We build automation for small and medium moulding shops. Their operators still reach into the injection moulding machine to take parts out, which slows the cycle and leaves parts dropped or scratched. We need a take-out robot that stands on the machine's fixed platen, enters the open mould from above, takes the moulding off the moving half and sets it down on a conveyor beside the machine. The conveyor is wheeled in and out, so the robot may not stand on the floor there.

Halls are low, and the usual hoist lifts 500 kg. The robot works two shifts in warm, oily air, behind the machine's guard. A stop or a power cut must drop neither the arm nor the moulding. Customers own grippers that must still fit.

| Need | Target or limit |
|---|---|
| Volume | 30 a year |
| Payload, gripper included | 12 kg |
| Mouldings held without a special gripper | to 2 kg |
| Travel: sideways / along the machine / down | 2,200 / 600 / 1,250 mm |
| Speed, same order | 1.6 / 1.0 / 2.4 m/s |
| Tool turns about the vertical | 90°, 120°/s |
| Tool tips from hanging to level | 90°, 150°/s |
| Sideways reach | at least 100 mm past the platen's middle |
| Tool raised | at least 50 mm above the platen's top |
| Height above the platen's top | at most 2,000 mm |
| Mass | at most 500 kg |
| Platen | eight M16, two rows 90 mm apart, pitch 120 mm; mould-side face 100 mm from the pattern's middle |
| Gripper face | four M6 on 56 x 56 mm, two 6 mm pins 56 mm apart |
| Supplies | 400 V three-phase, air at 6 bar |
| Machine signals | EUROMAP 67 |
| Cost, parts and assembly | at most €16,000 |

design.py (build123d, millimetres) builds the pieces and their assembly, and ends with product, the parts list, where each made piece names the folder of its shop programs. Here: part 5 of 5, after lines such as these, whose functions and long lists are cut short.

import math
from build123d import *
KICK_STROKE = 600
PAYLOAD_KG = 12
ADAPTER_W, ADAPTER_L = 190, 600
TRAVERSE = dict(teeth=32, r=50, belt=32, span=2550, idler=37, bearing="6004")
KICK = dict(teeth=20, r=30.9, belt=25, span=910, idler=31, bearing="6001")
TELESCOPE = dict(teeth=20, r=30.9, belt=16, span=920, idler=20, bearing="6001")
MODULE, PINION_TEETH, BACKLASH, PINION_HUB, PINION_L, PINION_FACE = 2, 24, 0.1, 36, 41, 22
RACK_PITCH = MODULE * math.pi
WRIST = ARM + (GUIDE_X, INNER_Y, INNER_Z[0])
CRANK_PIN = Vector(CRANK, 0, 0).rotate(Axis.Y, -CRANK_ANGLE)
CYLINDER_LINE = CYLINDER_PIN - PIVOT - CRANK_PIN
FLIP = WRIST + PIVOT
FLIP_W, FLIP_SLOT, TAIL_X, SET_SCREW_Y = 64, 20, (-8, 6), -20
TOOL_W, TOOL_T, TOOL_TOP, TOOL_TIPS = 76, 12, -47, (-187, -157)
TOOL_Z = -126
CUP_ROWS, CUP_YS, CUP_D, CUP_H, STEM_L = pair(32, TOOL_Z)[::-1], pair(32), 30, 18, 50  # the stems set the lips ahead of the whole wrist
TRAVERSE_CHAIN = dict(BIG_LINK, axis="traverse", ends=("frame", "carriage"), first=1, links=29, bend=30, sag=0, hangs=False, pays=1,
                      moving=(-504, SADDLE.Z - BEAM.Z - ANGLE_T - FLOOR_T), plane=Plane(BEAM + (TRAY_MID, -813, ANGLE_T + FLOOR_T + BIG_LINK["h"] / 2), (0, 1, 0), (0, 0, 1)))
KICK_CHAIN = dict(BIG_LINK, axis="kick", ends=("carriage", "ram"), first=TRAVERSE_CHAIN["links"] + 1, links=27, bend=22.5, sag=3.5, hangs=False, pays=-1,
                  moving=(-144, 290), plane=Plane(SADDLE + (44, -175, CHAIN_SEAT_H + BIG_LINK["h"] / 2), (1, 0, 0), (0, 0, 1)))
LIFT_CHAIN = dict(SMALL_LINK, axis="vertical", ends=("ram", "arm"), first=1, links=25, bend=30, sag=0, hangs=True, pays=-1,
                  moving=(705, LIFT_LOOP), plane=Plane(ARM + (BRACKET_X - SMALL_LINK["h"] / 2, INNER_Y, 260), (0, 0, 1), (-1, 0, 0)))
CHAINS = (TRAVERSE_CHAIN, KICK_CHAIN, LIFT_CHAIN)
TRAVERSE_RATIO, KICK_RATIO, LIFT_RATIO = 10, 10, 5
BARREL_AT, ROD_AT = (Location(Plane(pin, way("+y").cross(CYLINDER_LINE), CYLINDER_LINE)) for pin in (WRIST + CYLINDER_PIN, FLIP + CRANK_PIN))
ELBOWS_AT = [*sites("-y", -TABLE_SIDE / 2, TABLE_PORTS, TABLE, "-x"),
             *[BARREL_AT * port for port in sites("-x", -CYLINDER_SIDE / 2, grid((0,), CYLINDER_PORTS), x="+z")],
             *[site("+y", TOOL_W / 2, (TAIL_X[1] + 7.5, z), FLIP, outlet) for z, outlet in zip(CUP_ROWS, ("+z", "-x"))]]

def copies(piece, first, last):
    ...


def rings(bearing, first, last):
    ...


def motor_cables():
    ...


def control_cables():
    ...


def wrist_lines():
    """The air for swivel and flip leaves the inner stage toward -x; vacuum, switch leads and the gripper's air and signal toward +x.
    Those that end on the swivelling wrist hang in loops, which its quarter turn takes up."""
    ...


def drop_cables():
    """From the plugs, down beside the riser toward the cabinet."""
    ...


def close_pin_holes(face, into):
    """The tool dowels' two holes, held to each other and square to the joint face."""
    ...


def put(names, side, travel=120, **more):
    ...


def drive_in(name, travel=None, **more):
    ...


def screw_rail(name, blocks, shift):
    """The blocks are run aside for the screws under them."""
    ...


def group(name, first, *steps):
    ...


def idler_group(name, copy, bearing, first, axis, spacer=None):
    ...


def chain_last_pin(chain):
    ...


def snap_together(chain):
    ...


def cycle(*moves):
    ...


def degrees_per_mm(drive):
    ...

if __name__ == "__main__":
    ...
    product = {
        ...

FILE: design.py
        "stops": [
            *[{"joint": "swivel", "at": at, "between": ["Swivel dog-1", f"Shock absorber-{k}"]} for k, at in ((1, 0), (2, 90))],
            *[{"joint": "flip", "at": at, "between": ["Flip block-1", f"Stop screw-{k}"]} for k, at in ((1, 0), (2, 90))],
        ],
        "loops": [{"between": ["flip rod", "flip"], "at": list(FLIP + CRANK_PIN), "axis": [0, 1, 0]}, *map(chain_last_pin, CHAINS)],
        "couples": [
            {"follows": "traverse pulley", "drive": "traverse", "ratio": -degrees_per_mm(TRAVERSE), "between": ["Traverse pulley-1", "Traverse clamp-1"], "belt": "Traverse belt-1"},
            {"follows": "traverse idler", "drive": "traverse pulley", "between": ["Traverse idler-1", "Traverse pulley-1"], "belt": "Traverse belt-1"},
            {"follows": "traverse rotor", "drive": "traverse pulley", "ratio": TRAVERSE_RATIO, "between": ["Worm-1", "Worm wheel-1"], "unit": True},
            {"follows": "kick pulley", "drive": "kick", "ratio": degrees_per_mm(KICK), "between": ["Kick pulley-1", "Kick clamp-1"], "belt": "Kick belt-1"},
            {"follows": "kick idler", "drive": "kick pulley", "between": ["Kick idler-1", "Kick pulley-1"], "belt": "Kick belt-1"},
            {"follows": "kick rotor", "drive": "kick pulley", "ratio": KICK_RATIO, "between": ["Kick sun-1", "Kick output-1"], "unit": True},
            # The telescope belt is clamped to the head and to the inner stage, so the middle stage makes half of the stroke
            {"follows": "stage", "drive": "vertical", "ratio": 0.5, "between": ["Telescope idler-2", "Inner clamp-1"], "belt": "Telescope belt-1"},
            {"follows": "lower idler", "drive": "stage", "ratio": math.degrees(1 / (TELESCOPE["r"] + 1)), "between": ["Telescope idler-1", "Head clamp-1"], "belt": "Telescope belt-1"},
            {"follows": "upper idler", "drive": "lower idler", "between": ["Telescope idler-2", "Telescope idler-1"], "belt": "Telescope belt-1"},
            {"follows": "pinion", "drive": "stage", "ratio": -360 / (PINION_TEETH * RACK_PITCH), "between": ["Pinion-1", "Rack-1"]},
            {"follows": "lift rotor", "drive": "pinion", "ratio": LIFT_RATIO, "between": ["Lift sun-1", "Lift output-1"], "unit": True},
        ],
        # Rated: the motor's torque x ratio x efficiency (worm 0.84, planetary 0.95) over the pitch radius; the telescope halves it. Air at 6 bar.
        # Peak: the amplifiers' torque limit. An AT10 tooth bears 73 N a cm of width; each belt's end takes its pretension and its share of the peak:
        #   traverse 690 + 1350 N on 9 teeth (2100 N), kick 500 + 900 N on 8 (1460 N), telescope 150 + 880 N on 9 (1050 N).
        # The controller ramps traverse and kick at 4 m/s2, in a stop too: 12 kg then ask 6 N m of the swivel's air, and 21 N m of its bearing (the cups' full pull: 85 N m).
        # At full speed and load the buffers get 160 J (traverse, two at each end), 43 J (kick) and 85 J (vertical).
        "drives": [
            {"joint": "traverse", "by": ["Traverse motor-1", "Traverse rotor-1"], "rated": 790, "peak": 1500, "speed": 1600},
            {"joint": "kick", "by": ["Kick motor-1", "Kick rotor-1"], "rated": 710, "peak": 1000, "speed": 1000},
            {"joint": "vertical", "by": ["Lift motor-1", "Lift rotor-1"], "rated": 470, "peak": 800, "speed": 2400, "brake": True},
            {"joint": "swivel", "by": ["Rotary table-1", "Rotary flange-1"], "rated": 7.6, "peak": 9, "speed": 120},
            {"joint": "flip", "by": ["Flip cylinder-1", "Piston rod-1"], "rated": 25, "peak": 37, "speed": 150},
        ],
        # The payload is gripper and moulding together. These four cups pull 226 N, for mouldings to 2 kg; heavier ones take a gripper built for their mould,
        # which is screwed and pinned to the tool face and plugged into the tool coupling.
        "tools": [{"on": "Tool plate-1", "at": list(FLIP + (TAIL_X[1] - STEM_L - CUP_H, 0, TOOL_Z)), "payload_kg": PAYLOAD_KG}],
        # Supply: the floor cabinet (left out) takes 400 V three-phase through a 16 A breaker, and holds the three servo amplifiers, a 24 V 5 A supply and the safety relay.
        #   Its stop buttons and the gate switch stop all five drives (IEC 60204-1, category 1): the amplifiers ramp down, and after 0.5 s the relay takes away their torque, the brake's 24 V
        #   and the 24 V of the swivel, flip and dump coils. The gate stays locked until then. If the mains fail, the amplifiers brake their motors through resistors.
        # Moulding machine: EUROMAP 67 plug on the cabinet. The arm may enter on 'mould open'; relays give 'mould area free' only while the arm switch or the zone cam's switch is made.
        # Plug 1, power, 18 contacts of 16 A: traverse motor 4.2 A (13 peak), 4 x 1.5 mm2; kick motor 2.4 A (7 peak), 4 x 1.5 mm2;
        #   lift motor 4.2 A (13 peak) and its brake, 24 V 0.8 A from the lift amplifier's brake output, 4 x 1.5 + 2 x 0.75 mm2. All orange.
        # Plug 2, signals, 42 contacts: three encoders (5 V 0.15 A each, from their amplifiers), and the trunk to the board's J1 (24 V, 1.1 A fuse, 15 inputs, 7 outputs).
        # Board: J4 the zone cam's switch, J5 and J6 the traverse's end switches, J7 and J8 kick switches, J2 the sensor box (two lift, two swivel and two flip switches, the arm switch, the gripper's 'part present'),
        #   J3 the coils (two for the swivel, two for the flip, gripper, vacuum, dump; 42 mA each), the vacuum switch and the pressure switch, which stops the cycle under 5 bar.
        # Earth: 6 mm2, green and yellow, to the stud in the tray's floor; each motor has its own earth core.
        # Air: 6 bar from the lockable shut-off and filter regulator on the cabinet; 8 mm tube from the union to the valves; 4 mm tubes from there to the rotary table, the flip cylinder, the two rows of cups and the tool coupling.
        #   Swivel and flip lie behind the dump valve. With no current their valves vent both lines, and the check elbows hold the flip where it is, as they do if air is lost or a tube bursts.
        #   Vacuum and gripper are fed ahead of it, and their coils only let go, so a stop or a lost 24 V drops nothing.
        # Cables and tubes are tied to both ends of each chain; the ties aren't drawn
        # The whole working room lies behind the moulding machine's cage, whose gate switch stops the drives.
        "cables": [*drop_cables(), *motor_cables(), *control_cables(), *wrist_lines()],
        # Every screw and nut goes in with medium thread locker. Each rail is pushed against its datum as it is screwed down.
        # Each belt clamp is carried in on its own screws, left 2.6 slack. The belt's ends are threaded into it; the clamp and then the jack screws are tightened.
        # The bearing plate takes its place from the drive shaft: its screws leave it 0.3 each way, and are tightened before the belt is tensioned.
        "order": [
            {"put": ["Adapter base-1"]}, put("Adapter web-1", "+z"), put(copies("Adapter rib", 1, 10), "+z"), put("Adapter top-1", "+z"),
            group("riser", "Riser foot-1", put("Riser side-1", "+z"), put(["Riser front-1", "Riser back-1"], "+x", 200), put("Riser side-2", "+x"), put("Riser top-1", "+z")),
            put(copies("Frame dowel", 1, 2), "+z", 40), put("@riser", "+z"), drive_in("foot"), put(copies("Frame dowel", 3, 4), "+z", 40),
            group("beam", "Beam-1", put("Idler box-1", "+y"), put(copies("Rail strip", 1, 2), "+z"), put("Drive end plate-1", "-y"), put("Idler end plate-1", "+y"), put("Gear plate-1", "-y")),
            put("@beam", "+z"), drive_in("beam", 200),
            put(copies("Flag", 1, 2), "+x"), drive_in("flags"), put("Zone cam-1", "-x"), drive_in("zone cam"), put(copies("Rail pin", 1, 14), "+z", 40),
            idler_group("traverse idler", "Traverse idler-1", "6004", 1, ("-x", "+x")), put("@traverse idler", "+z", 200), put("Idler axle-1", "+x", 180),
            put(copies("Axle clip", 1, 2), "+z"), drive_in("traverse jacks"),
            put(["Traverse rail-1", *copies("Guide block 25", 1, 2)], "+z"), put(["Traverse rail-2", *copies("Guide block 25", 3, 4)], "+z"),
            *screw_rail("traverse rails", copies("Guide block 25", 1, 4), [0, 400, 0]), put(copies("Buffer", 1, 2), "+y", 40), put(copies("Buffer", 3, 4), "-y", 40),
            put(["Worm gearbox-1", "Worm-1", "Worm wheel-1"], "+x", 150), drive_in("worm gearbox"),
            group("drive shaft", "Drive shaft-1", put(copies("Key", 1, 2), "+y", 30)), put("@drive shaft", "-x", 220),
            put("End washer-1", "+x", 40), drive_in("drive shaft"), put("Traverse pulley-1", "-x"), put("Pulley ring-1", "-x", 60), put(rings("6004", 3, 3), "-x", 60),
            put(copies("Bearing post", 1, 4), "-x"), put("Bearing plate-1", "-x"), drive_in("bearing plate"),
            put(["Traverse motor-1", "Traverse rotor-1"], "+z"), drive_in("traverse motor", 200),
            group("carriage", "Carriage plate-1", put(copies("Proximity switch", 1, 3), "-z"), drive_in("traverse sensors"),
                  put(copies("Stop lug", 5, 6), "-z"), drive_in("traverse lugs"), put(copies("Saddle dowel", 1, 2), "+z", 50), put("Traverse anchor-1", "-z"), put("Traverse clamp-1", "-z"), drive_in("traverse clamp")),
            put("@carriage", "+z"), drive_in("traverse blocks"), {"put": ["Traverse belt-1"], "in_place": "threaded"},
            put("Traverse cover-1", "-x", 140), drive_in("traverse cover top"), drive_in("traverse cover under"),
            group("tray", "Inner angle-1", put(copies("Tray bar", 1, 2), "-z"), put("Outer angle-1", "+z"), put("Tray floor-1", "+z")),
            put("@tray", "-z", 60), drive_in("tray bars"), put(copies("Tray spacer", 1, 4), "+z", 50), drive_in("tray side"),
            put(["Socket-1", "Plug-1"], "-z"), put(["Socket-2", "Plug-2"], "-z"), put(copies("Entry plate", 1, 2), "+z", 60), drive_in("sockets"), put("Air union-1", "-z"), put("Union nut-1", "+z", 40),
            drive_in("earth stud"), *[put(name, "-z", 40) for name in ("Lock washer-1", "Earth lug-1", "Earth nut-1")],
            put(["Wide chain fixed end-1", "Wide chain moving end-1"], "+z"), drive_in("traverse chain fixed"), put(copies("Nut M5", 1, 2), "-z", 30), drive_in("traverse chain moving"),

            *snap_together(TRAVERSE_CHAIN),
            group(
                "ram", "Ram-1", put(["Rail 20-1", "Guide block 20-1", "Guide block 20-3"], "-z"), put(["Rail 20-2", "Guide block 20-2", "Guide block 20-4"], "-z"),
                *screw_rail("kick rails", copies("Guide block 20", 1, 4), [400, 0, 0]), put(copies("Head dowel", 1, 2), "-y", 50),
                group("nose", "Nose plate-1", put("Motor plate-1", "-x"), drive_in("motor plate")), put("@nose", "-x"), drive_in("nose"),
                put(["Kick gearbox-1", "Kick sun-1", "Kick output-1"], "+y"), drive_in("kick gearbox"), put("Kick pulley-1", "-y"), put("End washer-2", "-y"), drive_in("kick pulley"),
                put(["Kick motor-1", "Kick rotor-1"], "+y"), drive_in("kick motor", 160),
                group("take-up", "Take-up fork-1", idler_group("kick idler", "Kick idler-1", "6001", 1, ("+y", "-y"), "Kick spacer-1"), put("@kick idler", "-x"),
                      put(copies("Idler shim", 1, 2), "-x", 60), put("Fork axle-1", "+y", 70)),
                put("@take-up", "+x", 140), put("Tail plate-1", "+x"), drive_in("tail"), drive_in("kick jacks"), put(copies("Stop lug", 1, 2), "+y"), drive_in("kick lugs"),
                group("saddle", "Saddle-1", put("Stop post-1", "+z"), drive_in("kick post"), put(copies("Proximity switch", 4, 5), "+z"), drive_in("kick sensors"),
                      put("Buffer-5", "-x", 30), put("Buffer-6", "+x", 30), put("Kick anchor-1", "+z"), put("Kick clamp-1", "+z"), drive_in("kick clamp")),
                put("@saddle", "-z"), drive_in("kick blocks"), {"put": ["Kick belt-1"], "in_place": "threaded"},
                put("Kick cover-1", "-x"), drive_in("kick cover top"), drive_in("kick cover under"),
                put("Duct-1", "+z"), drive_in("duct", 60), put(["Valve block-1", "Vacuum generator-1", "Sensor box-1"], "+z"), drive_in("ram top")),
            put("@ram", "+z"), drive_in("saddle", 200),
            group(
                "telescope", "Middle stage-1", put(["Stage rail-1", *copies("Guide block 25", 5, 6)], "+y"), *screw_rail("back rail", copies("Guide block 25", 5, 6), [0, 0, 300]),
                put(["Rail 20-3", *copies("Guide block 20", 5, 6)], "-y"), *screw_rail("front rail", copies("Guide block 20", 5, 6), [0, 0, -300]), put("Rack-1", "+y"), drive_in("rack"),
                idler_group("lower idler", "Telescope idler-1", "6001", 3, ("-x", "+x"), "Telescope spacer-1"), put("@lower idler", "-z"), put(copies("Idler shim", 3, 4), "-z", 60),
                idler_group("upper idler", "Telescope idler-2", "6001", 5, ("-x", "+x"), "Telescope spacer-2"), put("@upper idler", "+z"), put(copies("Idler shim", 5, 6), "+z", 60),
                put(["Stage axle-1", "Take-up axle-1"], "+x", 60), drive_in("stage jacks"),
                group("catch", "Catch block-1", put("Catch buffer-1", "+z", 30), drive_in("catch buffer")), put("@catch", "-z"), drive_in("catch"), put(copies("Stop lug", 3, 4), "+x"), drive_in("lift lugs"),
                group("inner stage", "Inner stage-1", put("Slot nut-5", "+z", 200), put("Slot nut-6", "+z", 200), put(["Slot nut-2", "Slot nut-4"], "-z", 70), put(["Slot nut-1", "Slot nut-3"], "-z", 40),
                      put(copies("Anchor dowel", 1, 2), "+y", 30), put("Striker-1", "+y"), drive_in("striker", 80), put("Magnet-1", "-x", 30),
                      put("Inner anchor-1", "+y"), drive_in("inner anchor"), put("Inner clamp-1", "+y"), drive_in("inner clamp", 90),
                      put("Hose grommet-1", "-x", 30), put("Hose grommet-2", "+x", 30)),
                put("@inner stage", "-y"), drive_in("inner blocks", 70), put("Chain lug-1", "+z"), drive_in("chain lug"),
                group("head", "Head plate-1", put("Stop post-2", "-y"), drive_in("lift post"), put(copies("Proximity switch", 6, 7), "-y"), drive_in("lift sensors"),
                      put("Buffer-7", "-z", 30), put("Buffer-8", "+z", 30), put("Head anchor-1", "-y"), put("Head clamp-1", "-y"), drive_in("head clamp"),
                      put(["Lift gearbox-1", "Lift sun-1", "Lift output-1"], "+y"), drive_in("lift gearbox")),
                put("@head", "+y"), drive_in("head blocks"), {"put": ["Telescope belt-1"], "in_place": "threaded"},
                put("Pinion-1", "-y"), put("End washer-3", "-y"), drive_in("pinion"), put(["Lift motor-1", "Lift rotor-1"], "+y"), drive_in("lift motor", 220),
                group("guard", "Pinion guard-1", put("Arm switch-1", "-y"), drive_in("arm switch"), put(copies("Nut M4", 1, 2), "+y", 30)), put("@guard", "-x"), drive_in("guard"), put("Chain bracket-1", "-y"), drive_in("bracket")),
            put("@telescope", "-y", 400), drive_in("head"),
            group(
                "wrist", ["Rotary table-1", "Rotary flange-1"], put("Wrist block-1", "+z"), drive_in("rotary table"), put(copies("Elbow", 1, 2), "-y", 30),
                put("Swivel plate-1", "-z"), drive_in("swivel plate"), put(["Swivel outer ring-1", "Swivel inner ring-1"], "-z"), drive_in("swivel bearing"),
                put("Yoke-1", "-z"), drive_in("yoke"), put("Swivel dog-1", "-z", 60),
                *[put(f"{name}-{k}", side, 60) for k, side in ((1, "-y"), (2, "-x")) for name in ("Shock absorber", "Absorber nut")],
                put("Far cheek-1", "+y"), drive_in("cheek +y"), put("Tube clip-1", "+y", 40), drive_in("tube clip"), put("Tool coupling-1", "+y", 40), drive_in("coupling"),
                group("flip", "Flip block-1", put("Flip shaft-1", "+y"), put("Set screw-1", "+z", 30), put(copies("Tool dowel", 1, 2), "+x", 60),
                      group("cylinder", ["Flip cylinder-1", "Piston rod-1"], *[{"put": [name], "from": list(-CYLINDER_LINE.normalized()), "travel": 40} for name in ("Rod nut-1", "Rod end-1")],
                            {"put": copies("Check elbow", 1, 2), "from": list(-Plane(BARREL_AT).x_dir), "travel": 30}),
                      put("@cylinder", "+x"), put("Crank pin-1", "+y", 80), put("Flip shim-1", "-y", 30), put("Flip shim-2", "+y", 30), put(rings("6804", 1, 1), "-y", 30), put(rings("6804", 2, 2), "+y", 30)),
                put("@flip", "-y"),
                group("stop bar", "Stop bar-1", put(copies("Stop nut", 1, 2), "-z", 30), put(copies("Stop screw", 1, 2), "-z", 60)), put("@stop bar", "-x"), drive_in("stop bar +y"),
                put("Near cheek-1", "-y"), drive_in("cheek -y"), drive_in("stop bar -y"), put(copies("Clevis ring", 1, 2), "-x", 60), put("Cylinder pin-1", "-y"), put(copies("Pin clip", 1, 2), "-x", 50),
                put("Tool plate-1", "+x"), drive_in("tool"), put(copies("Cup stem", 1, 4), "-x", 30), put(copies("Suction cup", 1, 4), "-x", 30), put(copies("Elbow", 3, 4), "+y", 30)),
            put(copies("Strap dowel", 1, 2), "-y", 20), put(copies("Strap dowel", 3, 4), "+y", 20),
            put("@wrist", "-x", 150), put("Wrist strap-1", "-y", 60), put("Wrist strap-2", "+y", 60), *[drive_in(f"strap {row} {side}") for row in ("slot", "block") for side in ("-y", "+y")],
            put(copies("Pillar", 1, 6), "+z", 40), put("Distribution board-1", "+z", 60), drive_in("board"),
            put("Chain seat-1", "+z", 60), put(["Wide chain fixed end-2", "Wide chain moving end-2"], "+z"), drive_in("kick chain fixed"), drive_in("kick chain moving"),
            *snap_together(KICK_CHAIN),
            put(["Narrow chain fixed end-1", "Narrow chain moving end-1"], "-y"), drive_in("lift chain fixed"), drive_in("lift chain moving"), *snap_together(LIFT_CHAIN),
            put("Arm cover-1", "-y", 150), drive_in("arm cover -x"), drive_in("arm cover +x"),
            group("hood", "Hood wrapper-1", put("Hood front-1", "-y"), put("Hood back-1", "+y"), put("Grommet-1", "-z", 60)),
            {"put": ["@hood"], "path": [[0, 0, 75], [0, -250, 0]]}, drive_in("hood -x"), drive_in("hood +x"),
        ],
        # One cycle: over the mould's middle, down, take the part, draw it off, up, out while the wrist turns, set it down, return
        "show": cycle(
            ({"traverse": -WRIST.Y, "kick": 420}, 1.5),
            ({"vertical": 750}, 0.6),
            ({"kick": KICK_STROKE}, 0.5),
            ({"kick": 420}, 0.5),
            ({"vertical": 0}, 0.6),
            ({"traverse": -300, "flip": 90}, 1.8),
            ({"vertical": 1100, "swivel": 90}, 1.2),
            ({"vertical": 0, "swivel": 0}, 1.2),
            ({"traverse": 0, "kick": 0, "flip": 0}, 1.0),
        ),
        "tolerances": {
            # Each pair is screwed together and set square; the first piece's two dowel holes then guide drill and reamer into the second, and the two stay a pair.
            "together": [["Riser foot", "Adapter top"], ["Beam", "Riser top"], ["Saddle", "Carriage plate"], ["Head plate", "Ram"],
                         ["Wrist strap", "Inner stage"], ["Inner anchor", "Inner stage"]],
            "Flip block": close_pin_holes(TAIL_X[1], -TOOL_T / 2),
            "Tool plate": close_pin_holes(TAIL_X[1], TOOL_T / 2),
        },
        "carries": [{"on": ["Tool plate-1"], "newtons": round(9.81 * PAYLOAD_KG)}],
        "stands": False,
        "mounted": ["Adapter base-1"],  # by eight M16 screws that belong to the machine
        "edge": [-1, 0, ADAPTER_W / 2 + 5],  # the platen's face; the mould space lies beyond it
        "spec": {
            "grams": 410000,
            "volts": 400,  # the motors; board, valves and switches take 24 V from the cabinet
            "watts": 3750,
            # The vacuum passage in the tool plate, from the elbow's stem to the farther cup's nipple; its 0.8 bar lie below the atmosphere
            "flows": [{"of": "air", "bar": 0.8, "bore": 2, "in": list((ELBOWS_AT[4] * Pos(0, 0, -10)).position), "out": list(FLIP + (TAIL_X[1] + 7.5, CUP_YS[0], CUP_ROWS[0]))}],
        },
    }
